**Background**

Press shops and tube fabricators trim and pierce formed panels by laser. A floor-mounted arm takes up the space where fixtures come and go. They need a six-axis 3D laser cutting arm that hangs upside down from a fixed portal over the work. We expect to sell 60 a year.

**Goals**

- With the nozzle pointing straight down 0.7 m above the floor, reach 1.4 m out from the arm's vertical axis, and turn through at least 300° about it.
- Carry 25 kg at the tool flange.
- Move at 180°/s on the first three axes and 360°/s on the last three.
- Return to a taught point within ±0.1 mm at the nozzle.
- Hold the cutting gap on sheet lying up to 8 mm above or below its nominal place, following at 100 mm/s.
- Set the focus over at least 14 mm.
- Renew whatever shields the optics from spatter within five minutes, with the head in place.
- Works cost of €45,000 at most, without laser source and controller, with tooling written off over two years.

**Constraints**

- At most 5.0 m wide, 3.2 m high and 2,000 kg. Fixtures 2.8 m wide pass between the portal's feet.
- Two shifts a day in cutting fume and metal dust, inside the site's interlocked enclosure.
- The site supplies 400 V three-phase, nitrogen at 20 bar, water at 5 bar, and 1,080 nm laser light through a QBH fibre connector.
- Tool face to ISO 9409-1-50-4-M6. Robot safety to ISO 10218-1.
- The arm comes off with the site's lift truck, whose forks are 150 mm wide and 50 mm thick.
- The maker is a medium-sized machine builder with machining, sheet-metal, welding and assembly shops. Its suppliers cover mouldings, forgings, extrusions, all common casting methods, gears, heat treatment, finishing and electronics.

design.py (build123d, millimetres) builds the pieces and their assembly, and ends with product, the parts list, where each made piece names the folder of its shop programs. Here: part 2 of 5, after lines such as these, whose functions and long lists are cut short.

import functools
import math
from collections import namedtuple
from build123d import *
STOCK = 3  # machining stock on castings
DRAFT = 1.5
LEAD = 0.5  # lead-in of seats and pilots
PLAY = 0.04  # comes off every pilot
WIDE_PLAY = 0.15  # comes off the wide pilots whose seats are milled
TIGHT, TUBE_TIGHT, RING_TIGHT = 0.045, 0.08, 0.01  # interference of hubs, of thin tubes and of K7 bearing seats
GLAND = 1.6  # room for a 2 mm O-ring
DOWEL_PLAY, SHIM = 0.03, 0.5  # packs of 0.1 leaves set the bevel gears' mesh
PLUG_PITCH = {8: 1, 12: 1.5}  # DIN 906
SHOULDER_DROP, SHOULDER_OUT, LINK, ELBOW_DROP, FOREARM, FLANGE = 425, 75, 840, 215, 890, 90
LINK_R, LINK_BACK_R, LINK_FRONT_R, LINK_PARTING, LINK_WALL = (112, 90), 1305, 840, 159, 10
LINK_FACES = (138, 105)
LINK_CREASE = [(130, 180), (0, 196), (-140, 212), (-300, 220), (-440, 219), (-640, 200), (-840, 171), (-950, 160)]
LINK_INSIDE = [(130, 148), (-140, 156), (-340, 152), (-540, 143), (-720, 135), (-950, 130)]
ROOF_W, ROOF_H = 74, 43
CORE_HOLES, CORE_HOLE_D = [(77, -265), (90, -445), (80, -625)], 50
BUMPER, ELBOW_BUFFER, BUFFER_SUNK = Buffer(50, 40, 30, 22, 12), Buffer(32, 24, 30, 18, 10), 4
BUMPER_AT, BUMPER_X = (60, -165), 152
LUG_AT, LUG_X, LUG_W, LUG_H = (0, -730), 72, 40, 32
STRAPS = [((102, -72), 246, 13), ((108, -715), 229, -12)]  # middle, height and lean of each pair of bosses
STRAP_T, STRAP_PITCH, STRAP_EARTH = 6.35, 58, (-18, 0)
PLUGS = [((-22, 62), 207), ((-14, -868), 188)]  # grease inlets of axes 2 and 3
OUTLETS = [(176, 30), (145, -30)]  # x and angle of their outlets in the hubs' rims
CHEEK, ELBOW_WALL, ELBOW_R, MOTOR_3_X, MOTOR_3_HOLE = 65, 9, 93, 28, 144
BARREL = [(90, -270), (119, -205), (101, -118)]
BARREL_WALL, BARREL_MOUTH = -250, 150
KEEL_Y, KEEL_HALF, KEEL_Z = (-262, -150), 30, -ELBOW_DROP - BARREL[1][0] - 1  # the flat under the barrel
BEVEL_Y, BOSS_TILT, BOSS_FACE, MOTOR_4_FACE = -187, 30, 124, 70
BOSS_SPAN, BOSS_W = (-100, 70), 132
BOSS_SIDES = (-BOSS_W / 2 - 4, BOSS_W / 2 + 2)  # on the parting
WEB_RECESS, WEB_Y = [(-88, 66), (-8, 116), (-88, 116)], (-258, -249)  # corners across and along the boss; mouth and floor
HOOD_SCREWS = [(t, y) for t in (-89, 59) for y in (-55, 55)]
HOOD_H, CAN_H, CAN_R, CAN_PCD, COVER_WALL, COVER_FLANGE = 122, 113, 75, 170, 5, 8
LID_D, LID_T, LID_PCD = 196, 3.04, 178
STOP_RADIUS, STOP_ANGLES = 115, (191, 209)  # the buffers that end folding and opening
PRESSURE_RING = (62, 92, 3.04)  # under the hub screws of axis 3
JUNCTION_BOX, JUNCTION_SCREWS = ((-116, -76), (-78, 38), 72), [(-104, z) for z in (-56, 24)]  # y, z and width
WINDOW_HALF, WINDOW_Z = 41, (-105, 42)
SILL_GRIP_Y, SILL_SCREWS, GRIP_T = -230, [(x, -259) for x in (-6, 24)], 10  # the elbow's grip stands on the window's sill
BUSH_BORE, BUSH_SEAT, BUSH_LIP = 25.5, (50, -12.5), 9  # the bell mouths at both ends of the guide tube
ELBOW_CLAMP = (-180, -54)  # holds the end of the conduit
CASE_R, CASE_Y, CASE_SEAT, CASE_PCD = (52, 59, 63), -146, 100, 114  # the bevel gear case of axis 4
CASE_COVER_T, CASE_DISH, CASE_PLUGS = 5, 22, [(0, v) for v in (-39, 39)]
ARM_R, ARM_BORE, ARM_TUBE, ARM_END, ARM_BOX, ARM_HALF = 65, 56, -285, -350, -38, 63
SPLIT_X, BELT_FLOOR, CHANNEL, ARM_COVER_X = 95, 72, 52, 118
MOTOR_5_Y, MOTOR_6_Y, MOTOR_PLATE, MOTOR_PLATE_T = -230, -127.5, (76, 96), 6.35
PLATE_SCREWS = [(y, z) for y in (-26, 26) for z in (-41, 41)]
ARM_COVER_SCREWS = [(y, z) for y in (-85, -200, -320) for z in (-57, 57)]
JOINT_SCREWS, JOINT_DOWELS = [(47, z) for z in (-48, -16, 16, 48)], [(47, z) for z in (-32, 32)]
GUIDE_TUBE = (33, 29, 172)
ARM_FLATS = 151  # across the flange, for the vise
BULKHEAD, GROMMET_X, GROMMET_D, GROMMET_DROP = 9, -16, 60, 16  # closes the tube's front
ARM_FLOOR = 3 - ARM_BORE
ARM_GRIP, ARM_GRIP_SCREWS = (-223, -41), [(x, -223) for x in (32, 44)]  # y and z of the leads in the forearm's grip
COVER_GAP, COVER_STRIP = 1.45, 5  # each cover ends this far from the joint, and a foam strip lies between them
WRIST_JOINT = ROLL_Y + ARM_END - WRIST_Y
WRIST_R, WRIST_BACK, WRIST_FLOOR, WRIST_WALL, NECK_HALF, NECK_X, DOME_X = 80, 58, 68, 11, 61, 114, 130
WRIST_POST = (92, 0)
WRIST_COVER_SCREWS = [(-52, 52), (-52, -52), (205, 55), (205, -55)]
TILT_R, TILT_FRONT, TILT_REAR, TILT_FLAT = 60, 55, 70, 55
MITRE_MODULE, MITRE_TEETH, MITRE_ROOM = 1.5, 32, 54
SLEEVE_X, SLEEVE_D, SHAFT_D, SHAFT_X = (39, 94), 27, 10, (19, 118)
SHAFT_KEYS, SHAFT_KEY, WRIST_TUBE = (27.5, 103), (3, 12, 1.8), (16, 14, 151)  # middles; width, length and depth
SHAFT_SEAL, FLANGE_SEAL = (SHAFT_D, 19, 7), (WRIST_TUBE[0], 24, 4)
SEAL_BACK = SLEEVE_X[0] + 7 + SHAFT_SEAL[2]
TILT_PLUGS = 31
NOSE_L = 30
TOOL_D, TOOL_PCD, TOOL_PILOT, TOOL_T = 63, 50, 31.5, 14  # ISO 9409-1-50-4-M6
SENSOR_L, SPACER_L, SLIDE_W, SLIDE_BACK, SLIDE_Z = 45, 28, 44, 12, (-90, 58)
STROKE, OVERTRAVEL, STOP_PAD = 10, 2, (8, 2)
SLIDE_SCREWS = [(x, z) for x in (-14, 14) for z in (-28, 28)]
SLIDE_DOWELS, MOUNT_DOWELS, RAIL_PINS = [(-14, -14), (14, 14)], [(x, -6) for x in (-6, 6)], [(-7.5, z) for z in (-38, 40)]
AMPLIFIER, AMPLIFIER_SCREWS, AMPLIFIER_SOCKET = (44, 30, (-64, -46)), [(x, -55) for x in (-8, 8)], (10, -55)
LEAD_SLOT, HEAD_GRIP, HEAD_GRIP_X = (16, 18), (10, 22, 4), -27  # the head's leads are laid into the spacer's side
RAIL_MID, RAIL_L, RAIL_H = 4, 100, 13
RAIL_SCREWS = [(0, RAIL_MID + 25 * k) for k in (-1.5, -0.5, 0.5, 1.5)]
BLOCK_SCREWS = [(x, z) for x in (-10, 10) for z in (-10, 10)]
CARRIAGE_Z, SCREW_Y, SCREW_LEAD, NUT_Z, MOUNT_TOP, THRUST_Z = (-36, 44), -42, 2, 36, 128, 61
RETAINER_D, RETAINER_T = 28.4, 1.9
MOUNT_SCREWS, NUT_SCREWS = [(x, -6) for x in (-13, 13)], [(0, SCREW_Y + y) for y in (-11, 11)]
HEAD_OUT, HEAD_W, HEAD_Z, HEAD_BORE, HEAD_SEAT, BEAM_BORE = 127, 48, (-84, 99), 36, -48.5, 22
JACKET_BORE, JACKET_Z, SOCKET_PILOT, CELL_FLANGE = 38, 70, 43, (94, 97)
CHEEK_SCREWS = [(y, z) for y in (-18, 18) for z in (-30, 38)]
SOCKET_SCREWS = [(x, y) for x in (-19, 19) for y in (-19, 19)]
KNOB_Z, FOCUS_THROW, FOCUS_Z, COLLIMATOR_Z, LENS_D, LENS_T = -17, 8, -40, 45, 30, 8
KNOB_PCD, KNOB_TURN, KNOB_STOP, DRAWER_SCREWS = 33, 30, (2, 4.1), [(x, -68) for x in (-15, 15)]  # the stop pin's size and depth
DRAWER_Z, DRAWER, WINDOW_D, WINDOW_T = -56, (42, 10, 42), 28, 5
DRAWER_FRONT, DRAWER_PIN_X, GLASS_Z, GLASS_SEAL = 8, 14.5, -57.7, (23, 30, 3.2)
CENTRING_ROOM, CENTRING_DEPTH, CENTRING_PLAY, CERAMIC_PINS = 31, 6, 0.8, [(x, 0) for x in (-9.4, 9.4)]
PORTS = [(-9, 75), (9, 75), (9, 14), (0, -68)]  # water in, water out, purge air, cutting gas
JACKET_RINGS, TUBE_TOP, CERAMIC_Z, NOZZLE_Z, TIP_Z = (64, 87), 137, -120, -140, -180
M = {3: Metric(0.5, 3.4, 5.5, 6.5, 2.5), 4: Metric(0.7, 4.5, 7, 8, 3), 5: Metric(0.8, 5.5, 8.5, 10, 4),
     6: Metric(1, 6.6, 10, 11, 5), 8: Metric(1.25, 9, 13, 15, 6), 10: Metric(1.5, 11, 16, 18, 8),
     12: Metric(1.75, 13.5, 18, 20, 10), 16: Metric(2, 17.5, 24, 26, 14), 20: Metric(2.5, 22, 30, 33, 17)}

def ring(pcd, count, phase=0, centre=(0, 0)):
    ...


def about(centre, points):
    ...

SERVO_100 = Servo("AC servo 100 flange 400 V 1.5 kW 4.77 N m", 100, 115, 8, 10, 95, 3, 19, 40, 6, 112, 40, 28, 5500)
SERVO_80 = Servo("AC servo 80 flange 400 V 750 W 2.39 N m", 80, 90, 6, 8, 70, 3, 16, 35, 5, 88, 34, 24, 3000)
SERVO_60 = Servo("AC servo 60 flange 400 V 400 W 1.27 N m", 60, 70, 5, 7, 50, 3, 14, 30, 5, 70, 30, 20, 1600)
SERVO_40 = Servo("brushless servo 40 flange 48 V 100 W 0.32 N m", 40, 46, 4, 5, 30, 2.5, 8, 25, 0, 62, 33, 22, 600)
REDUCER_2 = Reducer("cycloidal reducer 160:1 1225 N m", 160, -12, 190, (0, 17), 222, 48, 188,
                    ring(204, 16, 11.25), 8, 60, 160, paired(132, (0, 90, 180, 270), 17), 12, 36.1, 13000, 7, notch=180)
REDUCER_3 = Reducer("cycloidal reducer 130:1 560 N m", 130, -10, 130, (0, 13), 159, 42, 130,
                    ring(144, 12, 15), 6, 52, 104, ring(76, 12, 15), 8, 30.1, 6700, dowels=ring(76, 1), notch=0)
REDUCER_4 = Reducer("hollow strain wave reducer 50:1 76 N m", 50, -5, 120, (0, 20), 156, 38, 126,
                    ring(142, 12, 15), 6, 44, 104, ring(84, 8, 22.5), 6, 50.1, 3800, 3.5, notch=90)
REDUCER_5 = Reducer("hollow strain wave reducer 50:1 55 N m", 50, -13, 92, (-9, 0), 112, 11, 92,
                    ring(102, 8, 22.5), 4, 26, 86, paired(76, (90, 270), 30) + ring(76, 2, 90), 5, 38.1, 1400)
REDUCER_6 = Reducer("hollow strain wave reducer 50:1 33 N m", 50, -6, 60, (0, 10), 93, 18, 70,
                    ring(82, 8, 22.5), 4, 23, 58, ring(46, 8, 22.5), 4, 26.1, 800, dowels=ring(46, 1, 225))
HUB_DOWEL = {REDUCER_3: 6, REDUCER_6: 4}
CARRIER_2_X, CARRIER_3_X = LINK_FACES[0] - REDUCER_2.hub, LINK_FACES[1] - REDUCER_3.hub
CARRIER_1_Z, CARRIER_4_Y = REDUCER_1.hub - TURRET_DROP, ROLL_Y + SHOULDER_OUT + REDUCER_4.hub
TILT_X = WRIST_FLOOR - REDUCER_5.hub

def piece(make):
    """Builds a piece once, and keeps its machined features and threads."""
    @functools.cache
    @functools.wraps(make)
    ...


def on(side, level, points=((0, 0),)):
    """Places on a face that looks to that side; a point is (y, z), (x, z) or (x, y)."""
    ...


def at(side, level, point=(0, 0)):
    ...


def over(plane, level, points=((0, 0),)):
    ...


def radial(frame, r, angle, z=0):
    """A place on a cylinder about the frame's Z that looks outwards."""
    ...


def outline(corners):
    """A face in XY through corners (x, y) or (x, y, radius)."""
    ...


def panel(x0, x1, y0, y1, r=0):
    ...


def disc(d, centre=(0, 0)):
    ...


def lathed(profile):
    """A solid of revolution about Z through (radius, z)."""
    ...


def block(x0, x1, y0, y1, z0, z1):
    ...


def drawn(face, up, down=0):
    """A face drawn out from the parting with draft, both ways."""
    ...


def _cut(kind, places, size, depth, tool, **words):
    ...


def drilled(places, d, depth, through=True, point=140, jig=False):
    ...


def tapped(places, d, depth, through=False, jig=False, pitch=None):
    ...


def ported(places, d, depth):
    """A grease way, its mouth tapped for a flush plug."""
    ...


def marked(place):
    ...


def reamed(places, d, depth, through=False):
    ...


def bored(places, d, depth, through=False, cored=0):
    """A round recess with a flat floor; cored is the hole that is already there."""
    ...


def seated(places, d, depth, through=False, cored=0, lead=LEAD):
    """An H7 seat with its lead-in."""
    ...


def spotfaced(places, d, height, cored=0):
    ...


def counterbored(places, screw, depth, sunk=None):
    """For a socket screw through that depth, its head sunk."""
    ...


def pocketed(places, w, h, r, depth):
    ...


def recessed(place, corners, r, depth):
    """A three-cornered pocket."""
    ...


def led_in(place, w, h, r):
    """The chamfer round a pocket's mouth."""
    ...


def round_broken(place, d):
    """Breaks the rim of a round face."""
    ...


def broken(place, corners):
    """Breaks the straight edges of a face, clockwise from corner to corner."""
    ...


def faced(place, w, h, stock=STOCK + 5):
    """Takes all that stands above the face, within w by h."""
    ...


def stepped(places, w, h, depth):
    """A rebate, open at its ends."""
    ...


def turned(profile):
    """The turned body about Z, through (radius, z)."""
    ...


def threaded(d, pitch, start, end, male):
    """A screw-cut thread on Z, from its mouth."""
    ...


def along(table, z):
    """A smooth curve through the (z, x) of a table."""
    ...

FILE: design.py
def link_wire(inset, height):
    """The link's outline, two hubs and two tangent arcs, moved in by inset; height(z) gives its x."""
    def centre(upper, lower):
        drop = (upper ** 2 - lower ** 2 + LINK ** 2) / (2 * LINK)
        return complex(-math.sqrt(upper ** 2 - drop ** 2), -drop)
    (r2, r3), top, low = LINK_R, 0j, complex(0, -LINK)
    back, front = centre(LINK_BACK_R - r2, LINK_BACK_R - r3), centre(LINK_FRONT_R + r2, LINK_FRONT_R + r3)
    angle = lambda v: math.atan2(v.imag, v.real)
    arcs = [(top, r2 - inset, angle(top - back), angle(front - top) + 2 * math.pi),
            (front, LINK_FRONT_R + inset, angle(top - front), angle(low - front)),
            (low, r3 - inset, angle(front - low), angle(low - back) + 2 * math.pi),
            (back, LINK_BACK_R - inset, angle(low - back), angle(top - back))]
    edges = []
    for middle, r, start, end in arcs:
        spots = [middle + r * complex(math.cos(t := start + (end - start) * k / 16), math.sin(t)) for k in range(17)]
        edges.append(Edge.make_spline([Vector(height(p.imag), p.real, p.imag) for p in spots], parameters=list(range(17))))
    return Wire(edges)


@functools.cache
def link_solid(wall):
    """The link's skin, or with a wall the room inside it."""
    crease, lean, roof = lambda z: along(LINK_CREASE, z) - wall * 0.6, math.tan(math.radians(DRAFT)), ROOF_W + 4
    wires = [link_wire(wall + 40 * lean, lambda z: LINK_PARTING - 40)]
    wires += [] if wall else [link_wire(0, lambda z: LINK_PARTING)]
    wires += [link_wire(wall + 60 * lean, crease), link_wire(roof + wall * 0.6, lambda z: crease(z) + (roof - wall * 0.4) * ROOF_H / ROOF_W),
              link_wire(roof + wall * 0.6 + 1, lambda z: 290)]
    heights = [130 - 45 * k for k in range(25)]
    inner = Edge.make_spline([Vector(along(LINK_INSIDE, z) + wall, -150, z) for z in heights])
    outer = Edge.make_spline([Vector(along(LINK_CREASE, z) + ROOF_H - wall * 1.1, -150, z) for z in heights])
    side = Face(Wire([inner, Edge.make_line(inner @ 1, outer @ 1), outer, Edge.make_line(outer @ 0, inner @ 0)]))
    return Solid.make_loft(wires, ruled=True) & Solid.extrude(side, (0, 350, 0))


def strap_places():
    return [at("+X", x, middle).location * Rot(0, 0, lean) for middle, x, lean in STRAPS]


def strap_bosses():
    return [Plane(place * Pos(0, s * STRAP_PITCH / 2)) for place in strap_places() for s in (-1, 1)]


@functools.cache
def link_body():
    with BuildPart() as body:
        add(link_solid(0))
        for r, x, z in zip(LINK_R, LINK_FACES, (0, -LINK)):
            add(at("+X", 0, (0, z)) * lathed([(0, x - STOCK), (r - 3.5, x - STOCK), (r - 1.8, LINK_PARTING - 1), (0, LINK_PARTING - 1)]))
        add(drawn(Plane.YZ.offset(150) * panel(-LUG_W / 2, LUG_W / 2, LUG_AT[1] - LUG_H / 2, LUG_AT[1] + LUG_H / 2, 6), 0, 150 - LUG_X))
        add(drawn(Plane.YZ.offset(150) * panel(3 - LUG_W / 2, LUG_W / 2 - 3, 75 - LINK, LUG_AT[1]), 0, 150 - LINK_FACES[1] - 2))  # ties the lug to the hub
        add(at("+X", 0, BUMPER_AT) * lathed([(0, BUMPER_X - 2), (28, BUMPER_X - 2), (31, 158), (0, 158)]))
        for boss in strap_bosses():
            add(boss * lathed([(0, STOCK), (10, STOCK), (12, -45), (0, -45)]))
        for spot, x in PLUGS:
            add(at("+X", x, spot) * lathed([(0, 0), (14.5, 0), (16, 30), (0, 30)]), mode=Mode.SUBTRACT)
    return body.part


@functools.cache
def link_room():
    with BuildPart() as room:
        add(link_solid(LINK_WALL) & block(100, 300, -150, 200, 36 - LINK, -50))
        add(at("+X", 0) * lathed([(0, 100), (LINK_R[0] + 1, 100), (LINK_R[0] + 1, 168), (98, 174), (97, 280), (0, 280)]), mode=Mode.SUBTRACT)
        add(at("+X", 0, (0, -LINK)) * lathed([(0, 100), (68, 100), (67, 280), (0, 280)]), mode=Mode.SUBTRACT)
        add(at("+X", 0, BUMPER_AT) * lathed([(0, 150), (19, 150), (16, 188, 4), (0, 188)]), mode=Mode.SUBTRACT)
        for hole in CORE_HOLES:
            add(at("+X", 0, hole) * lathed([(0, 125), (CORE_HOLE_D / 2, 125), (CORE_HOLE_D / 2, 175), (0, 175)]))
    return room.part


@functools.cache
def link_cups():
    """The grease rooms behind the two reducers."""
    roof = block(170, 300, -150, 200, -150, 150) - link_solid(LINK_WALL)
    cups = [at("+X", 0) * lathed([(0, 125), (90, 125), (86, 280), (0, 280)]) - roof,
            at("+X", 0, (0, -LINK)) * lathed([(0, 92), (58, 92), (56, 172, 8), (0, 196)])]
    bosses = [at("+X", x, spot) * lathed([(0, -13), (20, -13), (24, 30), (0, 30)]) for spot, x in PLUGS]
    return Compound([cup - boss for cup, boss in zip(cups, bosses)])


def buffer_seats(places, size):
    seated(places, size.spigot, BUFFER_SUNK + 0.5)
    tapped([place.offset(-BUFFER_SUNK - 0.5) for place in places], size.screw, size.screw + 10)


def link_outlets():
    return [radial(at("+X", x, (0, z)), r - 0.4, angle) for (x, angle), r, z in zip(OUTLETS, LINK_R, (0, -LINK))]


@piece
def make_main_link():
    with BuildPart() as link:
        add(link_body())
        add([link_room(), link_cups()], mode=Mode.SUBTRACT)
        for unit, r, x, z, cored in zip((REDUCER_2, REDUCER_3), LINK_R, LINK_FACES, (0, -LINK), (172, 108)):
            spotfaced(on("-X", x, [(0, z)]), 2 * r - 4, STOCK, cored=cored)
            seated(on("-X", x, [(0, z)]), unit.rear_d, 1 - unit.rear, cored=cored)
            tapped(on("-X", x, about((0, z), unit.holes)), unit.screw, 2 * unit.screw + 2)
        spotfaced(on("-X", BUMPER_X, [BUMPER_AT]), 60, 2)
        buffer_seats(on("-X", BUMPER_X, [BUMPER_AT]), BUMPER)
        spotfaced(strap_bosses(), 22, STOCK)
        tapped(strap_bosses(), 6, 12)
        for outlet, depth in zip(link_outlets(), (26, 36)):
            ported([outlet], 8, depth)
        for spot, x in PLUGS:
            tapped(on("+X", x, [spot]), 10, 13, through=True)
    return link.part


def buffer_core(size):
    """Its spigot takes the shear off the screw."""
    r, pilot, hole, recess, top = size.core / 2, (size.spigot - PLAY) / 2, M[size.screw].clear / 2, M[size.screw].recess / 2, size.height
    with BuildPart() as core:
        turned([(hole, -BUFFER_SUNK), (pilot - LEAD, -BUFFER_SUNK), (pilot, LEAD - BUFFER_SUNK), (pilot, 0), (r, 0), (r, top - 1), (r - 1, top),
                (recess, top), (recess, top - size.screw - 1), (hole, top - size.screw - 1)])
    return core.part


@piece
def make_bumper():
    return buffer_core(BUMPER)


@piece
def make_elbow_buffer():
    return buffer_core(ELBOW_BUFFER)


@piece
def make_clamp_strap():
    half = STRAP_PITCH / 2
    with BuildPart() as strap:
        extrude(panel(-11, 11, -half - 10, half + 10, 6), STRAP_T)
        extrude(panel(STRAP_EARTH[0] - 8, 0, -9, 9, 4), STRAP_T)  # tab for the link's earth lug
        drilled(on("+Z", STRAP_T, [(0, -half), (0, half)]), M[6].clear, STRAP_T)
        tapped(on("+Z", STRAP_T, [(0, 0), STRAP_EARTH]), 6, STRAP_T, through=True)
    return strap.part


# ---------------------------------------------------------------- elbow
BARREL_AXIS = Plane((0, 0, -ELBOW_DROP), (1, 0, 0), (0, 1, 0))
BARREL_AT = (0, -ELBOW_DROP)
ELBOW_STOPS = [ring(2 * STOP_RADIUS, 1, angle)[0] for angle in STOP_ANGLES]
CASE_SCREWS = ring(CASE_PCD, 6, 0)
_tilt = math.radians(BOSS_TILT)
BOSS = Plane((0, BEVEL_Y, -ELBOW_DROP), (math.sin(_tilt), 0, math.cos(_tilt)), (-math.cos(_tilt), 0, math.sin(_tilt)))
CAN_SCREWS = ring(CAN_PCD, 3, 30)


def cheek_profile(inset):
    """The side of the elbow housing, in (y, z)."""
    r = ELBOW_R - inset
    with BuildSketch() as profile:
        with BuildLine():
            hub = CenterArc((0, 0), r, -90, 181)
            brow = TangentArc(hub @ 1, (inset - 264, -96 - inset / 3), tangent=hub % 1)
            Polyline(brow @ 1, (inset - 264, -190), (-124 - inset, -190), (-124 - inset, -r), hub @ 0)
        make_face()
        fillet(profile.vertices().sort_by_distance((-124 - inset, -r))[0], 12 + inset)
        fillet(profile.vertices().sort_by_distance(brow @ 1)[0], 30 - inset)
    return profile.face()


def wedge(low, high, reach):
    """From y = low to high on the parting x = 0, and narrower by the draft towards both sides."""
    lean = reach * math.tan(math.radians(DRAFT))
    plan = outline([(0, low), (reach, low + lean), (reach, high - lean), (0, high), (-reach, high - lean), (-reach, low + lean)])
    return Solid.extrude(Plane.XY.offset(-400) * plan, (0, 0, 800))


@functools.cache
def elbow_body():
    (r0, y0), (r1, y1), (r2, y2) = BARREL
    corner = lambda t, n: BOSS.from_local_coords((t, 0, n))
    high, low, root = corner(BOSS_SPAN[1], BOSS_FACE + STOCK), corner(BOSS_SPAN[0], BOSS_FACE + STOCK), corner(BOSS_SPAN[0], 0)
    boss = outline([(0, high.Z + 3), (high.X, high.Z), (low.X, low.Z), (root.X, root.Z), (0, root.Z - 2)])
    with BuildPart() as body:
        loft([Plane.YZ.offset(x) * cheek_profile(abs(x) * math.tan(math.radians(DRAFT))) for x in (-CHEEK, 0, CHEEK)], ruled=True)
        barrel = BARREL_AXIS * lathed([(0, y0 - 6), (r0 - 2, y0 - 6), (r1, y1, 40), (r2 - 1, y2 + 6), (0, y2 + 6)])
        add(barrel & wedge(y0 - 5, y2 + 5, 130))
        add(Solid.extrude(Plane.XZ.offset(100) * boss, (0, -200, 0)) & wedge(*(BEVEL_Y + y for y in BOSS_SIDES), 170))
        add(drawn(Plane.YZ * panel(*KEEL_Y, KEEL_Z, -ELBOW_DROP - 70, 4), KEEL_HALF, KEEL_HALF))
        for side in ("+X", "-X"):
            add(at(side, 0) * lathed([(0, CHEEK - 2), (ELBOW_R - 2.5, CHEEK - 2), (ELBOW_R - 3, CHEEK + STOCK), (0, CHEEK + STOCK)]))
        add([stop * lathed([(0, 60), (16.5, 60), (15.5, CHEEK + 6), (0, CHEEK + 6)]) for stop in on("+X", 0, ELBOW_STOPS)])
    return body.part


def gear_case():
    """The wall round the bevel gears of axis 4, with its neck to the motor."""
    (inner, outer, rim), back, lip = CASE_R, CASE_Y + STOCK, CASE_SEAT / 2 - 2
    with BuildPart() as case:
        add(BARREL_AXIS * lathed([(0, BARREL_WALL), (outer, BARREL_WALL), (outer, back - 24), (rim, back - 18), (rim, back), (0, back)]))
        add(BOSS * lathed([(0, 20), (41, 20), (41, MOTOR_4_FACE - 10), (0, MOTOR_4_FACE - 10)]))
        room = [(0, BARREL_WALL - 1), (inner, BARREL_WALL - 1), (inner, back - 16), (lip, back - 11), (lip, back + 1), (0, back + 1)]
        add(BARREL_AXIS * lathed(room), mode=Mode.SUBTRACT)
    return case.part


@functools.cache
def elbow_room():
    (r0, y0), (r1, y1), (r2, y2) = BARREL
    inside, neck = CHEEK - ELBOW_WALL, SERVO_80.pilot / 2 - STOCK
    with BuildPart() as room:
        add(BARREL_AXIS * lathed([(0, y0 - 12), (22, y0 - 12), (22, BARREL_WALL + STOCK), (r0 - 2, BARREL_WALL + STOCK, 5), (r1 - 10, y1, 30),
                                  (r2 - 9, y2 - 20, 4), (BARREL_MOUTH / 2, y2 - 16), (BARREL_MOUTH / 2, y2 + 12), (0, y2 + 12)]))
        extrude(Plane.YZ.offset(-inside) * cheek_profile(ELBOW_WALL + 1), 2 * inside, dir=(1, 0, 0))
        sump = panel(BARREL_WALL + STOCK, KEEL_Y[1] - ELBOW_WALL, KEEL_Z + ELBOW_WALL, -ELBOW_DROP - 70, 6)  # cores the keel out
        add(drawn(Plane.YZ * sump, KEEL_HALF - ELBOW_WALL, KEEL_HALF - ELBOW_WALL))
        add(block(-80, 80, -280, BARREL_WALL + STOCK, -230, -135), mode=Mode.SUBTRACT)
        add(BARREL_AXIS * lathed([(0, y0 - 12), (22, y0 - 12), (22, BARREL_WALL + 5), (0, BARREL_WALL + 5)]))
        add(at("+X", 0) * lathed([(0, MOTOR_3_X - STOCK), (74, MOTOR_3_X - STOCK), (88, 70), (0, 70)]), mode=Mode.SUBTRACT)
        add([stop * lathed([(0, 33), (11, 33), (14, 70), (0, 70)]) for stop in on("+X", 0, ELBOW_STOPS)], mode=Mode.SUBTRACT)
        add(BOSS * block(BOSS_SPAN[0] - 20, 52, -BOSS_W / 2 - 2, BOSS_W / 2 - 6, MOTOR_4_FACE - 12, 140), mode=Mode.SUBTRACT)
        extrude(BOSS.offset(MOTOR_4_FACE + STOCK) * panel(-78, 58, -54, 54, 26), BOSS_FACE - MOTOR_4_FACE + 8, dir=BOSS.z_dir)
        add(at("-X", 0) * lathed([(0, 40), (MOTOR_3_HOLE / 2, 40), (MOTOR_3_HOLE / 2, CHEEK + 10), (0, CHEEK + 10)]))
        extrude(Plane.XZ.offset(128) * panel(-WINDOW_HALF, WINDOW_HALF, *WINDOW_Z, 8), 150, dir=(0, -1, 0))
        add(at("+Y", CASE_Y + STOCK, BARREL_AT) * lathed([(0, 0), (CASE_R[2] + 2, 0), (CASE_R[2] + 2, 22), (0, 22)]))
        add(gear_case(), mode=Mode.SUBTRACT)
        add(BOSS * lathed([(0, 0), (neck, 0), (neck, MOTOR_4_FACE + 5), (0, MOTOR_4_FACE + 5)]))
    return room.part


def boss_rim():
    """The corners of the face that the motor hood stands on."""
    (low, high), (front, rear) = BOSS_SPAN, BOSS_SIDES
    lean = lambda t: -BOSS.from_local_coords((t, 0, BOSS_FACE)).X * math.tan(math.radians(DRAFT))
    return [(high, front + lean(high)), (low, front + lean(low)), (low, rear - lean(low)), (high, rear - lean(high))]


@piece
def make_elbow_housing():
    front, rear, boss_mid = BARREL[0][1], BARREL[2][1], sum(BOSS_SPAN) / 2
    with BuildPart() as elbow:
        add(elbow_body())
        add(elbow_room(), mode=Mode.SUBTRACT)
        spotfaced(on("+X", CHEEK + 0.5), 2 * ELBOW_R, STOCK)
        bored(on("+X", CHEEK + 0.5), REDUCER_3.front_d + 4, 4.5)
        seated(on("+X", CHEEK - 4), REDUCER_3.hub_d, CHEEK - 4 - CARRIER_3_X)
        bored(on("+X", CARRIER_3_X), 34, CARRIER_3_X - MOTOR_3_X + STOCK, through=True)
        seated(on("+X", CARRIER_3_X), 42, 7, cored=34)
        drilled(on("+X", CARRIER_3_X, REDUCER_3.taps), M[8].clear, CARRIER_3_X - MOTOR_3_X + STOCK)
        reamed(on("+X", CARRIER_3_X, REDUCER_3.dowels), HUB_DOWEL[REDUCER_3] + DOWEL_PLAY, CARRIER_3_X - MOTOR_3_X + STOCK, through=True)
        spotfaced(on("+X", CHEEK + STOCK, ELBOW_STOPS), 34, STOCK)
        buffer_seats(on("+X", CHEEK + STOCK, ELBOW_STOPS), ELBOW_BUFFER)
        spotfaced(on("-X", -CHEEK - 0.5), 2 * ELBOW_R, STOCK, cored=MOTOR_3_HOLE - 4)
        tapped(over(at("-X", -CHEEK - 0.5), 0, CAN_SCREWS), 5, 9)
        tapped(on("-X", -CHEEK, [ELBOW_CLAMP]), 6, ELBOW_WALL, through=True)
        drilled(on("-X", -CHEEK, JUNCTION_SCREWS), M[4].clear, ELBOW_WALL)
        spotfaced(on("-X", MOTOR_3_X), MOTOR_3_HOLE - 6, STOCK, cored=34)
        seated(on("-X", MOTOR_3_X), SERVO_100.pilot, SERVO_100.spigot + 0.5, cored=34)
        bored(on("-X", MOTOR_3_X + SERVO_100.spigot + 0.5), PRESSURE_RING[1] + 0.6, 8.5 + PRESSURE_RING[2], cored=34)
        tapped(on("-X", MOTOR_3_X, ring(SERVO_100.pcd, 4, 45)), 8, 17)
        spotfaced(on("-Y", front, [BARREL_AT]), 2 * BARREL[0][0] + 2, 6, cored=42)
        seated(on("-Y", front, [BARREL_AT]), REDUCER_4.hub_d, CARRIER_4_Y - front, cored=42)
        bored(on("-Y", CARRIER_4_Y, [BARREL_AT]), 56, BARREL_WALL + STOCK - CARRIER_4_Y, through=True, cored=42)
        drilled(on("-Y", CARRIER_4_Y, about(BARREL_AT, REDUCER_4.taps)), M[6].clear, BARREL_WALL + STOCK - CARRIER_4_Y)
        corners = [BOSS.from_local_coords((t, 0, n)) for t, n in WEB_RECESS]
        recessed(at("-Y", WEB_Y[0]), [(c.X, c.Z) for c in corners], 5, WEB_Y[1] - WEB_Y[0])
        spotfaced(on("+Y", rear, [BARREL_AT]), 2 * BARREL[2][0] + 2, 6, cored=BARREL_MOUTH - 4)
        spotfaced(on("+Y", CASE_Y, [BARREL_AT]), 2 * CASE_R[2] + 2, STOCK, cored=CASE_SEAT - 8)
        seated(on("+Y", CASE_Y, [BARREL_AT]), CASE_SEAT, 13, cored=CASE_SEAT - 8, lead=1)
        tapped(on("+Y", CASE_Y, about(BARREL_AT, CASE_SCREWS)), 4, 10)
        spotfaced(on("+Y", BARREL_WALL, about(BARREL_AT, REDUCER_4.taps)), 12, STOCK)
        tapped(on("+Y", rear, ring(LID_PCD, 6, 0, BARREL_AT)), 5, 9)
        round_broken(at("+Y", rear, BARREL_AT), 2 * BARREL[2][0])
        pocketed(over(BOSS, BOSS_FACE + 4, [(boss_mid - 5, 0)]), BOSS_SPAN[1] - BOSS_SPAN[0] + 14, BOSS_W + 24, 10, 4)
        broken(BOSS.offset(BOSS_FACE), boss_rim())
        tapped(over(BOSS, BOSS_FACE, HOOD_SCREWS), 5, 10)
        pocketed(over(BOSS, MOTOR_4_FACE + STOCK), 86, 86, 10, STOCK)
        seated(over(BOSS, MOTOR_4_FACE), SERVO_80.pilot, 36, through=True, cored=SERVO_80.pilot - 8)
        tapped(over(BOSS, MOTOR_4_FACE, ring(SERVO_80.pcd, 4, 45)), 6, 12, through=True)
        tapped(on("+Z", WINDOW_Z[0], SILL_SCREWS), 4, 10, jig=True)
        marked(radial(at("+X", CHEEK - 6), ELBOW_R - 1.5, 0))
        marked(at("-Y", front, (0, -ELBOW_DROP - REDUCER_4.flange_d / 2 - 5)))
        drilled(on("-Z", KEEL_Z, [(0, BARREL[1][1])]), 8, 18, jig=True)  # drain
    return elbow.part


@piece
def make_pressure_ring():
    """Spreads the hub screws' load on the casting."""
    bore, d, thickness = PRESSURE_RING
    with BuildPart() as washer:
        with BuildSketch():
            Circle(d / 2)
            Circle(bore / 2, mode=Mode.SUBTRACT)
            with Locations(*REDUCER_3.taps):
                Circle(M[8].clear / 2, mode=Mode.SUBTRACT)
        extrude(amount=thickness)
    return washer.part


@functools.cache
def can_body():
    with BuildPart() as can:
        add(lathed([(0, -STOCK), (ELBOW_R - 2, -STOCK), (ELBOW_R - 2.5, COVER_FLANGE + 1, 2), (CAN_R + 1, COVER_FLANGE + 1, 2),
                    (CAN_R - 1, CAN_H - 26, 12), (50, CAN_H, 12), (0, CAN_H)]))
        add([drawn(Plane.XY.offset(-STOCK) * disc(24, screw), STOCK + COVER_FLANGE + 1) for screw in CAN_SCREWS])
    return can.part


@functools.cache
def can_room():
    inner = CAN_R - COVER_WALL
    return lathed([(0, -STOCK - 1), (inner + 1.5, -STOCK - 1), (inner - 1, CAN_H - 28, 8), (48, CAN_H - COVER_WALL, 8), (0, CAN_H - COVER_WALL)])


@piece
def make_motor_can():
    """Covers the axis 3 motor."""
    with BuildPart() as can:
        add(can_body())
        add(can_room(), mode=Mode.SUBTRACT)
        faced(at("-Z", 0), CAN_PCD + 26, CAN_PCD + 26, STOCK)
        drilled(on("-Z", 0, CAN_SCREWS), M[5].clear, COVER_FLANGE + 1)
    return can.part


def hood_solid(wall):
    t0, t1 = BOSS_SPAN
    rows = [(-STOCK - bool(wall), t0 + 1, t1 - 1, 65, 30), (60 - wall * 0.4, t0 + 7, t1 - 4, 59, 29), (HOOD_H - wall, -34, t1 - 8, 42, 14)]
    sections = []
    for z, a, b, half, cut in rows:
        a, b, half, cut = a + wall * (1.3 if z > 0 else 1), b - wall, half - wall, cut - wall * 0.6
        corners = [(a + cut, -half), (b - cut, -half), (b, cut - half), (b, half - cut), (b - cut, half), (a + cut, half), (a, half - cut), (a, cut - half)]
        sections.append(Plane.XY.offset(z) * outline([(*c, 10 - wall) for c in corners]))
    return Solid.make_loft([s.outer_wire() for s in sections], ruled=True)


@functools.cache
def hood_body():
    with BuildPart() as hood:
        add(hood_solid(0))
        add(drawn(Plane.XY.offset(-STOCK) * panel(*BOSS_SPAN, -BOSS_W / 2, BOSS_W / 2, 8), STOCK + COVER_FLANGE + 1))
    return hood.part


@piece
def make_motor_hood():
    """Covers the axis 4 motor."""
    with BuildPart() as hood:
        add(hood_body())
        add(hood_solid(COVER_WALL), mode=Mode.SUBTRACT)
        faced(at("-Z", 0, (sum(BOSS_SPAN) / 2, 0)), BOSS_SPAN[1] - BOSS_SPAN[0] + 2, BOSS_W + 2, STOCK)
        drilled(on("-Z", 0, HOOD_SCREWS), M[5].clear, COVER_FLANGE + 1)
    return hood.part


@piece
def make_gear_cover():
    """Shuts the bevel gear case of axis 4; its dish holds the lip seal, open towards the grease, and the bell mouth."""
    r, pilot, top, seat, foot = CASE_R[2] - 0.5, (CASE_SEAT - WIDE_PLAY) / 2, CASE_COVER_T, 22.5, -CASE_DISH
    wide, ledge = BUSH_SEAT
    with BuildPart() as cover:
        turned([(18, foot + 7), (seat, foot + 7), (seat, foot + LEAD), (seat + LEAD, foot), (28, foot), (31, -6), (pilot - LEAD, -6), (pilot, LEAD - 6),
                (pilot, -4.2), (CASE_SEAT / 2 - GLAND, -4.2), (CASE_SEAT / 2 - GLAND, -1.5), (pilot, -1.5), (pilot, 0), (r, 0), (r, top - LEAD), (r - LEAD, top),
                (wide / 2 + LEAD, top), (wide / 2, top - LEAD), (wide / 2, ledge), (18, ledge)])
        drilled(on("+Z", top, CASE_SCREWS), M[4].clear, top)
        tapped(on("+Z", top, CASE_PLUGS), 8, top + 6, through=True, pitch=PLUG_PITCH[8])
    return cover.part


@piece
def make_cover_bush():
    """Stands still in the gear cover and is narrower than the guide tube, so that the leads bend over it and never meet the turning edge."""
    bore, r, foot = BUSH_BORE / 2, (BUSH_SEAT[0] - WIDE_PLAY) / 2, BUSH_SEAT[1]
    with BuildPart() as mouth:
        turned([(bore, foot, 2), (r - LEAD, foot), (r, foot + LEAD), (r, CASE_COVER_T), (bore, CASE_COVER_T, 11)])
    return mouth.part


@piece
def make_elbow_lid():
    with BuildPart() as lid:
        with BuildSketch():
            Circle(LID_D / 2)
            with PolarLocations(LID_PCD / 2, 6):
                Circle(M[5].clear / 2, mode=Mode.SUBTRACT)
        extrude(amount=LID_T)
    return lid.part


# ---------------------------------------------------------------- forearm
ARM_AXIS = Plane((0, 0, 0), (1, 0, 0), (0, 1, 0))


def channel(mouth, floor, half, start, end, r):
    """A belt way along Y that opens towards x = mouth, with draft and a radius at its floor."""
    narrow = half - abs(floor - mouth) * math.tan(math.radians(DRAFT))
    section = outline([(mouth, -half), (floor, -narrow, r), (floor, narrow, r), (mouth, half)])
    return Solid.extrude(Plane.XZ.offset(-start) * section, (0, end - start, 0))


@functools.cache
def forearm_body():
    flange = REDUCER_4.flange_d / 2
    box = [(10, ARM_BOX + 6), (80, ARM_BOX + 6, 12), (SPLIT_X + 5, ARM_BOX - 2), (SPLIT_X + 5, ARM_END - 5), (33, ARM_END - 5),
           (33, ARM_TUBE - 22, 10), (10, ARM_TUBE + 4)]
    with BuildPart() as body:
        tube = ARM_AXIS * lathed([(0, 8), (flange, 8), (flange, -20, 4), (ARM_R, -36, 12), (ARM_R, ARM_TUBE - 4), (0, ARM_TUBE - 4)])
        add(tube & (Rot(0, 90, 0) * wedge(ARM_TUBE - 1, 5, ARM_FLATS / 2)))
        add(drawn(outline(box), ARM_HALF, ARM_HALF))
    return body.part

@functools.cache
def forearm_room():
    floor = BELT_FLOOR + STOCK
    with BuildPart() as room:
        add(ARM_AXIS * lathed([(0, 12), (13, 12), (13, -22), (ARM_BORE, -22, 8), (ARM_BORE, ARM_TUBE + BULKHEAD, 5), (0, ARM_TUBE + BULKHEAD)]))
        add(at("+Y", ARM_TUBE, (GROMMET_X, 0)) * lathed([(0, -12), (GROMMET_D / 2 - STOCK, -12), (GROMMET_D / 2 - STOCK, 15), (0, 15)]))
        extrude(Plane.XZ.offset(52) * panel(0, BELT_FLOOR - 12, ARM_FLOOR, -ARM_FLOOR, 8), -ARM_TUBE - 60, dir=(0, -1, 0))
        add(channel(floor + 32, floor, CHANNEL + 0.5, ARM_BOX - 16, ARM_END - 20, 3))
        for y in (MOTOR_5_Y, MOTOR_6_Y):
            extrude(Plane.YZ.offset(40) * panel(y - 37, y + 50, -33, 33, 5), 40, dir=(1, 0, 0))
    return room.part


@piece
def make_forearm():
    with BuildPart() as arm:
        add(forearm_body())
        add(forearm_room(), mode=Mode.SUBTRACT)
        faced(at("+X", SPLIT_X, ((ARM_END + ARM_BOX) / 2, 0)), ARM_BOX - ARM_END + 16, 2 * ARM_HALF + 2)
        pocketed(on("+X", BELT_FLOOR + 2 * STOCK, [((MOTOR_5_Y + MOTOR_6_Y) / 2, 0)]), 200, 2 * CHANNEL - 3, 10, 2 * STOCK)
        tapped(on("+X", BELT_FLOOR, [p for y in (MOTOR_5_Y, MOTOR_6_Y) for p in about((y, 0), PLATE_SCREWS)]), 5, 12, through=True)
        tapped(on("+X", SPLIT_X, ARM_COVER_SCREWS), 4, 11)
        faced(at("+Y", 0), 160, 160, 6)
        seated(on("+Y", 0), REDUCER_4.rear_d, 1 - REDUCER_4.rear, cored=24)
        seated(on("+Y", REDUCER_4.rear - 1), GUIDE_TUBE[0], 17, through=True, cored=24)
        tapped(on("+Y", 0, REDUCER_4.holes), 6, 13)
        faced(at("-Y", ARM_END, (66, 0)), 72, 2 * ARM_HALF + 2, 6)
        tapped(on("-Y", ARM_END, JOINT_SCREWS), 8, 18)
        reamed(on("-Y", ARM_END, JOINT_DOWELS), 6, 10)
        spotfaced(on("-Y", ARM_TUBE + 1, [(GROMMET_X, 0)]), GROMMET_D + 9, 10, cored=GROMMET_D - 8)
        bored(on("-Y", ARM_TUBE + 1, [(GROMMET_X, 0)]), GROMMET_D, BULKHEAD, through=True, cored=GROMMET_D - 8)
        drilled(on("-Z", -ARM_HALF, ARM_GRIP_SCREWS), M[4].clear, ARM_HALF + ARM_FLOOR, jig=True)
    return arm.part


def cover_gap(x):
    return COVER_GAP + (x - SPLIT_X + STOCK) / 50


@functools.cache
def arm_cover_body():
    low, end = SPLIT_X - STOCK, ARM_BOX - 2
    rows = [(low, ARM_HALF + 0.3, end), (SPLIT_X + 12, ARM_HALF - 0.2, end - 0.5), (ARM_COVER_X, ARM_HALF - 10, end - 9)]
    with BuildPart() as body:
        loft([Plane.YZ.offset(x) * outline([(ARM_END + cover_gap(x), -half), (y, -half, 8), (y, half, 8), (ARM_END + cover_gap(x), half)])
              for x, half, y in rows], ruled=True)
    return body.part


@functools.cache
def arm_cover_room():
    lip = block(NECK_X - 4.5, ARM_COVER_X, ARM_END - 30, ARM_END + 8, -CHANNEL, CHANNEL)
    return channel(SPLIT_X - STOCK - 1, ARM_COVER_X - COVER_WALL, CHANNEL - 1, ARM_BOX - 13, ARM_END - 20, 6) - lip


@piece
def make_forearm_cover():
    with BuildPart() as cover:
        add(arm_cover_body())
        add(arm_cover_room(), mode=Mode.SUBTRACT)
        faced(at("-X", SPLIT_X, ((ARM_END + ARM_BOX) / 2, 0)), ARM_BOX - ARM_END + 4, 2 * ARM_HALF + 4, STOCK)
        counterbored(on("+X", ARM_COVER_X, ARM_COVER_SCREWS), 4, ARM_COVER_X - SPLIT_X, 12)
    return cover.part


@piece
def make_motor_plate():
    with BuildPart() as plate:  # slots tension the belt
        with BuildSketch():
            RectangleRounded(*MOTOR_PLATE, 10)
            Circle(SERVO_60.pilot / 2 + 0.15, mode=Mode.SUBTRACT)
            with Locations(*PLATE_SCREWS):
                SlotCenterToCenter(4, M[5].clear, mode=Mode.SUBTRACT)
        extrude(amount=MOTOR_PLATE_T)
        tapped(on("+Z", MOTOR_PLATE_T, ring(SERVO_60.pcd, 4, 45)), 5, MOTOR_PLATE_T, through=True)
    return plate.part


# ---------------------------------------------------------------- wrist
def egg(inset):
    """The wrist's hub and its tail, in (y, z)."""
    r, tail, tip, bow = WRIST_R - inset, 100, 36 - inset / 2, 260 - inset
    far = (bow - r) ** 2 - (bow - tip) ** 2
    centre = complex((far + tail ** 2) / (2 * tail), 0)
    centre += complex(0, -math.sqrt((bow - r) ** 2 - centre.real ** 2))
    a, b = -centre / abs(centre) * r, tail + (tail - centre) / abs(tail - centre) * tip
    with BuildSketch() as shape:
        with BuildLine():
            ThreePointArc((a.real, -a.imag), (-r, 0), (a.real, a.imag))
            RadiusArc((a.real, a.imag), (b.real, b.imag), bow)
            ThreePointArc((b.real, b.imag), (tail + tip, 0), (b.real, -b.imag))
            RadiusArc((b.real, -b.imag), (a.real, -a.imag), bow)
        make_face()
    face = shape.face()
    return face if face.normal_at().Z > 0 else -face


@functools.cache
def wrist_body():
    rim = Plane.YZ.offset(SPLIT_X + STOCK)
    deep = SPLIT_X + STOCK - WRIST_BACK
    with BuildPart() as body:
        loft([rim * egg(0), rim.offset(7 - deep) * egg(1), rim.offset(-deep) * egg(8)], ruled=True)
        add(drawn(-(rim * panel(40, WRIST_JOINT, -NECK_HALF, NECK_HALF)), deep))
        add(drawn(-(rim * panel(WRIST_JOINT - 18, WRIST_JOINT + 5, -ARM_HALF - 1, ARM_HALF + 1, 3)), SPLIT_X + STOCK - 35))
    return body.part


@functools.cache
def wrist_room():
    mouth, floor = SPLIT_X + STOCK + 1, WRIST_FLOOR + STOCK
    with BuildPart() as room:
        loft([Plane.YZ.offset(x) * egg(WRIST_WALL + inset) for x, inset in ((mouth, 1), (floor + 3, 1.7), (floor, 4.5))], ruled=True)
        add(channel(mouth, floor, NECK_HALF - WRIST_WALL - 1, 0, WRIST_JOINT + 20, 4))
        add(at("+X", 0, WRIST_POST) * lathed([(0, 60), (9, 60), (7, 105), (0, 105)]), mode=Mode.SUBTRACT)
    return room.part


@piece
def make_wrist_body():
    with BuildPart() as wrist:
        add(wrist_body())
        add(wrist_room(), mode=Mode.SUBTRACT)
        faced(at("+X", SPLIT_X, (78, 0)), 320, 2 * WRIST_R + 2, STOCK)
        spotfaced(on("+X", WRIST_FLOOR), REDUCER_5.flange_d + 6, STOCK)
        seated(on("+X", WRIST_FLOOR), REDUCER_5.front_d, WRIST_FLOOR - WRIST_BACK, through=True)
        tapped(on("+X", WRIST_FLOOR, REDUCER_5.holes), 4, WRIST_FLOOR - WRIST_BACK, through=True)
        tapped(on("+X", SPLIT_X, [*WRIST_COVER_SCREWS, WRIST_POST]), 4, 11)
        faced(at("+Y", WRIST_JOINT, (66, 0)), 68, 2 * ARM_HALF + 4, 6)
        drilled(on("+Y", WRIST_JOINT, JOINT_SCREWS), M[8].clear, 18)
        reamed(on("+Y", WRIST_JOINT, JOINT_DOWELS), 6.03, 11)
        stepped(on("-X", 35, [(WRIST_JOINT - 25, 0)]), 20, 2 * ARM_HALF + 4, 21)
        marked(at("-X", WRIST_BACK, (0, REDUCER_5.front_d / 2 + 8)))
    return wrist.part


@functools.cache
def wrist_cover_body():
    rows = [(SPLIT_X - STOCK, -0.2), (NECK_X - 2, 0.5), (DOME_X - 8, 9), (DOME_X - 2.5, 22), (DOME_X, 38)]
    neck = [(SPLIT_X - STOCK, NECK_HALF), (NECK_X - 6, NECK_HALF - 0.5), (NECK_X, NECK_HALF - 8)]
    with BuildPart() as body:
        loft([Plane.YZ.offset(x) * egg(inset) for x, inset in rows], ruled=True)
        loft([Plane.YZ.offset(x) * panel(40, WRIST_JOINT - cover_gap(x), -half, half) for x, half in neck], ruled=True)
    return body.part


@functools.cache
def wrist_cover_room():
    low = SPLIT_X - STOCK - 1
    with BuildPart() as room:
        loft([Plane.YZ.offset(x) * egg(inset) for x, inset in ((low, 12), (NECK_X - 1, 13), (DOME_X - 9, 24), (DOME_X - 6, 40))], ruled=True)
        add(channel(low, NECK_X - 4.5, NECK_HALF - 12, 0, WRIST_JOINT + 20, 3))
        add(at("+X", 0, WRIST_POST) * lathed([(0, 85), (7, 85), (8.5, 126), (0, 126)]), mode=Mode.SUBTRACT)
    return room.part


@piece
def make_wrist_cover():
    with BuildPart() as cover:
        add(wrist_cover_body())
        add(wrist_cover_room(), mode=Mode.SUBTRACT)
        faced(at("-X", SPLIT_X, (75, 0)), 316, 2 * WRIST_R + 4, STOCK)
        drilled(on("-X", SPLIT_X, [*WRIST_COVER_SCREWS, WRIST_POST]), M[4].clear, DOME_X - SPLIT_X)
        bored(on("+X", DOME_X, [*WRIST_COVER_SCREWS, WRIST_POST]), M[4].recess, DOME_X - SPLIT_X - 11)
    return cover.part


def tilt_ports():
    return [radial(Plane.XY, TILT_R, angle, TILT_PLUGS) for angle in (90, 270)]


@piece
def make_tilt_housing():
    """Z is axis 6, towards the tool; X is axis 5."""
    front, room, seat = TILT_FRONT, MITRE_ROOM / 2, REDUCER_6.rear_d / 2
    with BuildPart() as tilt:
        turned([(15, -TILT_REAR), (34, -TILT_REAR), (TILT_R - 8, -TILT_REAR + 16), (TILT_R, -36), (TILT_R, 34), (53, front),
                (seat + LEAD, front), (seat, front - LEAD), (seat, front - 7), (room, front - 7), (room, 10), (15, -2)])
        faced(at("+X", TILT_FLAT), 60, 130, 6)
        seated(on("+X", TILT_FLAT), REDUCER_5.hub_d, TILT_FLAT - TILT_X)
        bored(on("+X", TILT_X), MITRE_ROOM - 1, TILT_X - 13)
        bored(on("+X", TILT_X), 56.5, TILT_X - SLEEVE_X[0], cored=MITRE_ROOM - 1)
        bolts = [(v, u) for u, v in REDUCER_5.taps]
        drilled(on("+X", TILT_X, bolts), M[5].clear, 50)
        bored(on("-X", -TILT_R, bolts), M[5].recess, TILT_R - 8)
        tapped(on("+Z", front, REDUCER_6.holes), 4, 10)
        ported(tilt_ports(), 8, TILT_R - room + 1)
        marked(radial(Plane.XY, TILT_R, 52))
    return tilt.part


@piece
def make_bearing_sleeve():
    """Carries the cross shaft through the hollow of axis 5; a lip seal behind the inner bearing keeps the mitres' grease from the belts."""
    (z0, z1), r, seat, bore = SLEEVE_X, SLEEVE_D / 2, (22 - RING_TIGHT) / 2, SHAFT_SEAL[1] / 2
    with BuildPart() as sleeve:
        turned([(seat, z0 + LEAD), (seat + LEAD, z0), (27.5, z0), (28, z0 + LEAD), (28, TILT_X), (REDUCER_5.bore / 2 - PLAY / 2, TILT_X),
                (REDUCER_5.bore / 2 - PLAY / 2, TILT_X + 3), (r, TILT_X + 3), (r, z1 - LEAD), (r - LEAD, z1), (seat + LEAD, z1), (seat, z1 - LEAD),
                (seat, z1 - 6), (bore, z1 - 6), (bore, SEAL_BACK + 2), (bore - 2, SEAL_BACK + 2), (bore - 2, SEAL_BACK), (bore, SEAL_BACK),
                (bore, z0 + 7), (bore + 0.4, z0 + 6), (seat, z0 + 6)])
    return sleeve.part


def parallel_key():
    """DIN 6885 A, along Y."""
    width, length, _ = SHAFT_KEY
    with BuildPart() as feather:
        with BuildSketch():
            SlotOverall(length, width, rotation=90)
        extrude(amount=width)
    return feather.part


@piece
def make_cross_shaft():
    (z0, z1), r = SHAFT_X, SHAFT_D / 2
    collar = SLEEVE_X[0]
    with BuildPart() as shaft:
        turned([(0, z0), (r - LEAD, z0), (r - 0.005, z0 + LEAD), (r - 0.005, collar - 3), (6.5, collar - 3), (6.5, collar),
                (r + 0.005, collar), (r + 0.005, SLEEVE_X[1]), (r - 0.005, SLEEVE_X[1] + 1), (r - 0.005, z1 - LEAD), (r - LEAD, z1), (0, z1)])
        _cut("keyway", on("+X", r, [(0, z) for z in SHAFT_KEYS]), SHAFT_KEY[:2], SHAFT_KEY[2], Pos(0, 0, -SHAFT_KEY[2]) * parallel_key())
    return shaft.part


@piece
def make_wrist_tube():
    """Takes the head's three leads through the mitre gears' case; its far end runs in the tool flange's lip seal."""
    d, bore, length = WRIST_TUBE
    with BuildPart() as tube:
        turned([(bore / 2, LEAD), (bore / 2 + LEAD, 0), (d / 2, 0), (d / 2, length), (bore / 2 + LEAD, length), (bore / 2, length - LEAD)])
    return tube.part


@piece
def make_tail_plug():
    """Closes the tilt housing's tail, bushes the leads, and holds the wrist tube from z = 3."""
    seat, bore, r = (WRIST_TUBE[0] + 0.1) / 2, WRIST_TUBE[1] / 2, (30 - 0.1) / 2
    with BuildPart() as plug:
        turned([(17, -2), (18, -1), (18, 0), (r, 0), (r, 16 - LEAD), (r - LEAD, 16),
                (seat + LEAD, 16), (seat, 16 - LEAD), (seat, 3), (bore, 3), (bore, -2, 4)])
    return plug.part


@piece
def make_nose_ring():
    inner, flange = REDUCER_6.front_d / 2 + 0.2, REDUCER_6.flange[1]
    with BuildPart() as nose:
        turned([(REDUCER_6.flange_d / 2 + 0.1, 0.3), (53, 0.3), (49, NOSE_L - 3), (46.5, NOSE_L), (inner, NOSE_L), (inner, flange),
                (REDUCER_6.flange_d / 2 + 0.1, flange)])
        counterbored(on("+Z", NOSE_L, REDUCER_6.holes), 4, NOSE_L - flange, 8)
        marked(at("+Z", NOSE_L, (0, inner + 4)))
    return nose.part


@piece
def make_tool_flange():
    r, hub, pilot, seal = TOOL_D / 2, REDUCER_6.hub_d / 2, TOOL_PILOT / 2, FLANGE_SEAL[1] / 2
    with BuildPart() as flange:
        turned([(9, 6), (seal, 6), (seal, 2 + LEAD), (seal + LEAD, 2), (hub, 2), (hub, LEAD), (hub + LEAD, 0), (r - LEAD, 0), (r, LEAD), (r, TOOL_T - 1), (r - 1, TOOL_T),
                (pilot + LEAD, TOOL_T), (pilot, TOOL_T - LEAD), (pilot, TOOL_T - 6), (9, TOOL_T - 6)])
        counterbored(on("+Z", TOOL_T, REDUCER_6.taps), 4, TOOL_T - 2, 5)
        tapped(on("+Z", TOOL_T, ring(TOOL_PCD, 4)), 6, TOOL_T - 2, through=True)
        reamed(on("+Z", TOOL_T, ring(TOOL_PCD, 1, 45)), 6, 6)
        reamed(on("+Z", TOOL_T, REDUCER_6.dowels), HUB_DOWEL[REDUCER_6] + DOWEL_PLAY, TOOL_T - 2, through=True)
        marked(radial(Plane.XY, r, 90, TOOL_T - 3))
    return flange.part


# ---------------------------------------------------------------- height slide
@piece
def make_head_spacer():
    """Z runs from the collision sensor to the slide."""
    with BuildPart() as spacer:
        turned([(15, 0), (37, 0), (38, 1), (38, 8), (36.5, 10), (36.5, SPACER_L - LEAD), (36, SPACER_L), (15, SPACER_L)])
        drilled(on("+Z", SPACER_L, SLIDE_SCREWS), M[5].clear, SPACER_L)
        reamed(on("+Z", SPACER_L, SLIDE_DOWELS), 4, SPACER_L, through=True)
        pocketed(on("+Z", SPACER_L, [(HEAD_GRIP_X, 0)]), 40, LEAD_SLOT[0], 5, LEAD_SLOT[1])
        pocketed(on("+Z", SPACER_L, [(HEAD_GRIP_X, 0)]), *HEAD_GRIP, LEAD_SLOT[1])
    return spacer.part


@piece
def make_slide_frame():
    (z0, z1), half, deep = SLIDE_Z, SLIDE_W / 2, 60
    stop = CARRIAGE_Z[0] - STROKE - OVERTRAVEL - STOP_PAD[1]
    with BuildPart() as frame:
        add(block(-half, half, -deep, 0, z0, z1))
        stepped(on("-Y", -deep, [(0, (stop + z1) / 2)]), SLIDE_W, z1 - stop, deep - SLIDE_BACK)
        counterbored(on("-Y", -SLIDE_BACK, SLIDE_SCREWS), 5, SLIDE_BACK)
        tapped(on("-Y", -SLIDE_BACK, RAIL_SCREWS), 3, SLIDE_BACK, through=True)
        reamed(on("-Y", -SLIDE_BACK, RAIL_PINS), 3, 6)
        tapped(on("+Z", z1, MOUNT_SCREWS), 4, 10)
        reamed(on("+Z", z1, MOUNT_DOWELS), 3, 5)
        reamed(on("+Y", 0, SLIDE_DOWELS), 4 + DOWEL_PLAY, 6.5)
        tapped(on("+Y", 0, AMPLIFIER_SCREWS), 3, 8)
    return frame.part


RETAINER_SCREWS = ring(21.5, 3, 90)


@piece
def make_bearing_retainer():
    """Holds the outer rings of the ball screw's bearings down."""
    with BuildPart() as retainer:
        with BuildSketch():
            Circle(RETAINER_D / 2)
            Circle(6.3, mode=Mode.SUBTRACT)
            with Locations(*RETAINER_SCREWS):
                Circle(M[3].clear / 2, mode=Mode.SUBTRACT)
        extrude(amount=RETAINER_T)
    return retainer.part


@piece
def make_motor_mount():
    z0, axis = SLIDE_Z[1], [(0, SCREW_Y)]
    with BuildPart() as mount:
        add(block(-20, 20, SCREW_Y - 20, 0, z0, MOUNT_TOP))
        stepped(on("+Y", 0, [(0, (z0 + 12 + MOUNT_TOP) / 2)]), 40, MOUNT_TOP - z0 - 12, -SCREW_Y - 20)
        drilled(on("-Z", z0, MOUNT_SCREWS), M[4].clear, 12)
        reamed(on("-Z", z0, MOUNT_DOWELS), 3 + DOWEL_PLAY, 5.5)
        drilled(on("-Z", z0, axis), 12.5, 6)
        bored(on("+Z", MOUNT_TOP, axis), RETAINER_D + 0.6, MOUNT_TOP - THRUST_Z - 10)
        tapped(on("-Z", z0, about(axis[0], RETAINER_SCREWS)), 3, THRUST_Z + 10 - z0, through=True)
        seated(on("+Z", MOUNT_TOP, axis), SERVO_40.pilot, 3, cored=RETAINER_D)
        seated(on("+Z", THRUST_Z + 10, axis), 15 - RING_TIGHT, 10)
        tapped(on("+Z", MOUNT_TOP, ring(SERVO_40.pcd, 4, 45, axis[0])), 4, 9)
        for side, x in (("+X", 20), ("-Y", SCREW_Y - 20)):
            pocketed(on(side, x, [(SCREW_Y if side == "+X" else 0, 97)]), 12, 32, 5.5, 11)
    return mount.part


@piece
def make_carriage():
    (z0, z1), back, axis = CARRIAGE_Z, -SLIDE_BACK - RAIL_H, [(0, SCREW_Y)]
    seat, front, half = HEAD_W / 2 - HEAD_OUT, -HEAD_W / 2 - HEAD_OUT, HEAD_W / 2
    with BuildPart() as carriage:
        add(block(-half - 6, SLIDE_W / 2, front, back, z0, z1))
        stepped(on("+X", SLIDE_W / 2, [((seat + front) / 2, (z0 + z1) / 2)]), HEAD_W, z1 - z0, SLIDE_W / 2 + half)
        drilled(on("+X", -half, about((-HEAD_OUT, 0), CHEEK_SCREWS)), M[4].clear, 6)
        bored(on("-Y", seat, BLOCK_SCREWS), 8, back - seat - 9)
        drilled(on("+Y", back, BLOCK_SCREWS), M[3].clear, 9)
        drilled(on("+Y", back, SLIDE_SCREWS), 9.5, back - seat)  # the slide's screws go in through these
        bored(on("+Z", z1, axis), 29, z1 - NUT_Z)
        seated(on("+Z", NUT_Z, axis), 16, 19)
        drilled(on("+Z", NUT_Z - 19, axis), 9, 42, through=False)
        tapped(on("+Z", NUT_Z, NUT_SCREWS), 3, 7)
    return carriage.part


# ---------------------------------------------------------------- cutting head
HOLDER_SCREWS, KNOB_SCREWS = ring(38, 4, 45), ring(KNOB_PCD, 2, KNOB_TURN)
CENTRING_SCREWS = [at(side, HEAD_W / 2 * int(side[0] + "1"), (0, HEAD_Z[0] + CENTRING_DEPTH / 2)) for side in ("+X", "-X", "+Y", "-Y")]


@piece
def make_head_body():
    """The bore is wider where the water ports enter, so that the lower O-ring passes them untouched."""
    (z0, z1), half, mouth = HEAD_Z, HEAD_W / 2, (*DRAWER[:2], DRAWER[1] / 2 - 0.1)
    with BuildPart() as head:
        add(block(-half, half, -half, half, z0, z1))
        seated(on("+Z", z1), SOCKET_PILOT, z1 - CELL_FLANGE[0])
        seated(on("+Z", CELL_FLANGE[0]), JACKET_BORE, CELL_FLANGE[0] - JACKET_Z, lead=0.8)
        seated(on("+Z", JACKET_Z), HEAD_BORE, JACKET_Z - HEAD_SEAT, lead=0.8)
        tapped(on("+Z", z1, SOCKET_SCREWS), 3, 8)
        seated(on("-Z", z0), CENTRING_ROOM, CENTRING_DEPTH)
        bored(on("-Z", z0 + CENTRING_DEPTH), BEAM_BORE, HEAD_SEAT - z0 - CENTRING_DEPTH, through=True)
        tapped(on("-Z", z0, HOLDER_SCREWS), 3, 7)
        for place in CENTRING_SCREWS:
            tapped([place], 3, half - CENTRING_ROOM / 2 + 0.2, through=True)
        pocketed(on("-Y", -half, [(0, DRAWER_Z)]), *mouth, DRAWER[2])
        led_in(at("-Y", -half, (0, DRAWER_Z)), *mouth)
        reamed(on("+Y", half, [(DRAWER_PIN_X, DRAWER_Z)]), 3, HEAD_W - DRAWER[2], through=True)
        seated(on("-Y", -half, [(0, KNOB_Z)]), 22, 11, through=True)
        tapped(on("-Y", -half, about((0, KNOB_Z), KNOB_SCREWS) + DRAWER_SCREWS), 3, 6)
        tapped(on("+X", half, PORTS[:3]), 5, 11, through=True)
        tapped(on("+X", half, PORTS[3:]), 10, 15, through=True)
        tapped(on("-X", -half, CHEEK_SCREWS), 4, 7)
        reamed(on("-X", -half, [(KNOB_STOP[1] - half, KNOB_Z)]), KNOB_STOP[0], 13.2, through=True)
        drilled(on("-X", -half, [(0, HEAD_SEAT + 2.5)]), 1.5, half - HEAD_BORE / 2 + 0.2)  # the purge air leaves here
    return head.part


def lens_pocket(z):
    """From the bore out to the lower mouth: lens seat, relief and the ring's thread."""
    seat = LENS_D / 2 + 0.03
    return [(13, z + 7 + LENS_T), (seat, z + 7 + LENS_T), (seat, z + 7), (16.1, z + 7), (16.1, z + 5), (16, z + 5), (16, z)]


@piece
def make_collimator_cell():
    r, wide, rim, z0 = (HEAD_BORE - PLAY) / 2, (JACKET_BORE - PLAY) / 2, SOCKET_PILOT / 2 - 0.2, COLLIMATOR_Z
    (ledge, top), (low, high), water = CELL_FLANGE, JACKET_RINGS, PORTS[0][1]
    groove = lambda z, w, before, root, after: [(before, z - w / 2), (root, z - w / 2), (root, z + w / 2), (after, z + w / 2)]
    with BuildPart() as cell:  # water runs round it between two O-rings
        turned([*lens_pocket(z0), (r - LEAD, z0), (r, z0 + LEAD), *groove(low, 2.65, r, HEAD_BORE / 2 - GLAND, r), *groove(water, 10, r, 15.5, wide),
                *groove(high, 2.65, wide, JACKET_BORE / 2 - GLAND, wide), (wide, ledge), (rim, ledge), (rim, top), (13, top)])
        threaded(32, 1, z0, z0 + 5, False)
    return cell.part


@piece
def make_focus_cell():
    """Purge air passes it by two flats and its waisted foot, so that it is no piston."""
    r, z0, top, waist = (HEAD_BORE - 0.06) / 2, FOCUS_Z, FOCUS_Z + 36, 17.2
    with BuildPart() as cell:
        turned([*lens_pocket(z0), (waist, z0), (waist, z0 + 4.5), (r, z0 + 5.5), (r, KNOB_Z - 1.55), (14.8, KNOB_Z - 1.55), (14.8, KNOB_Z + 1.55),
                (r, KNOB_Z + 1.55), (r, top - LEAD), (r - LEAD, top), (13, top)])
        threaded(32, 1, z0, z0 + 5, False)
        for side, x in (("+X", r), ("-X", -r)):
            stepped(on(side, x, [(0, (z0 + top) / 2)]), 12, top - z0, 0.7)
    return cell.part


@piece
def make_lens_ring():
    with BuildPart() as nut:
        turned([(12, 0), (15.4, 0), (16, 0.6), (16, 5.4), (15.4, 6), (12, 6)])
        threaded(32, 1, 6, 0, True)
        drilled(on("-Z", 0, ring(27.4, 2)), 1.5, 2.5, through=False)
    return nut.part
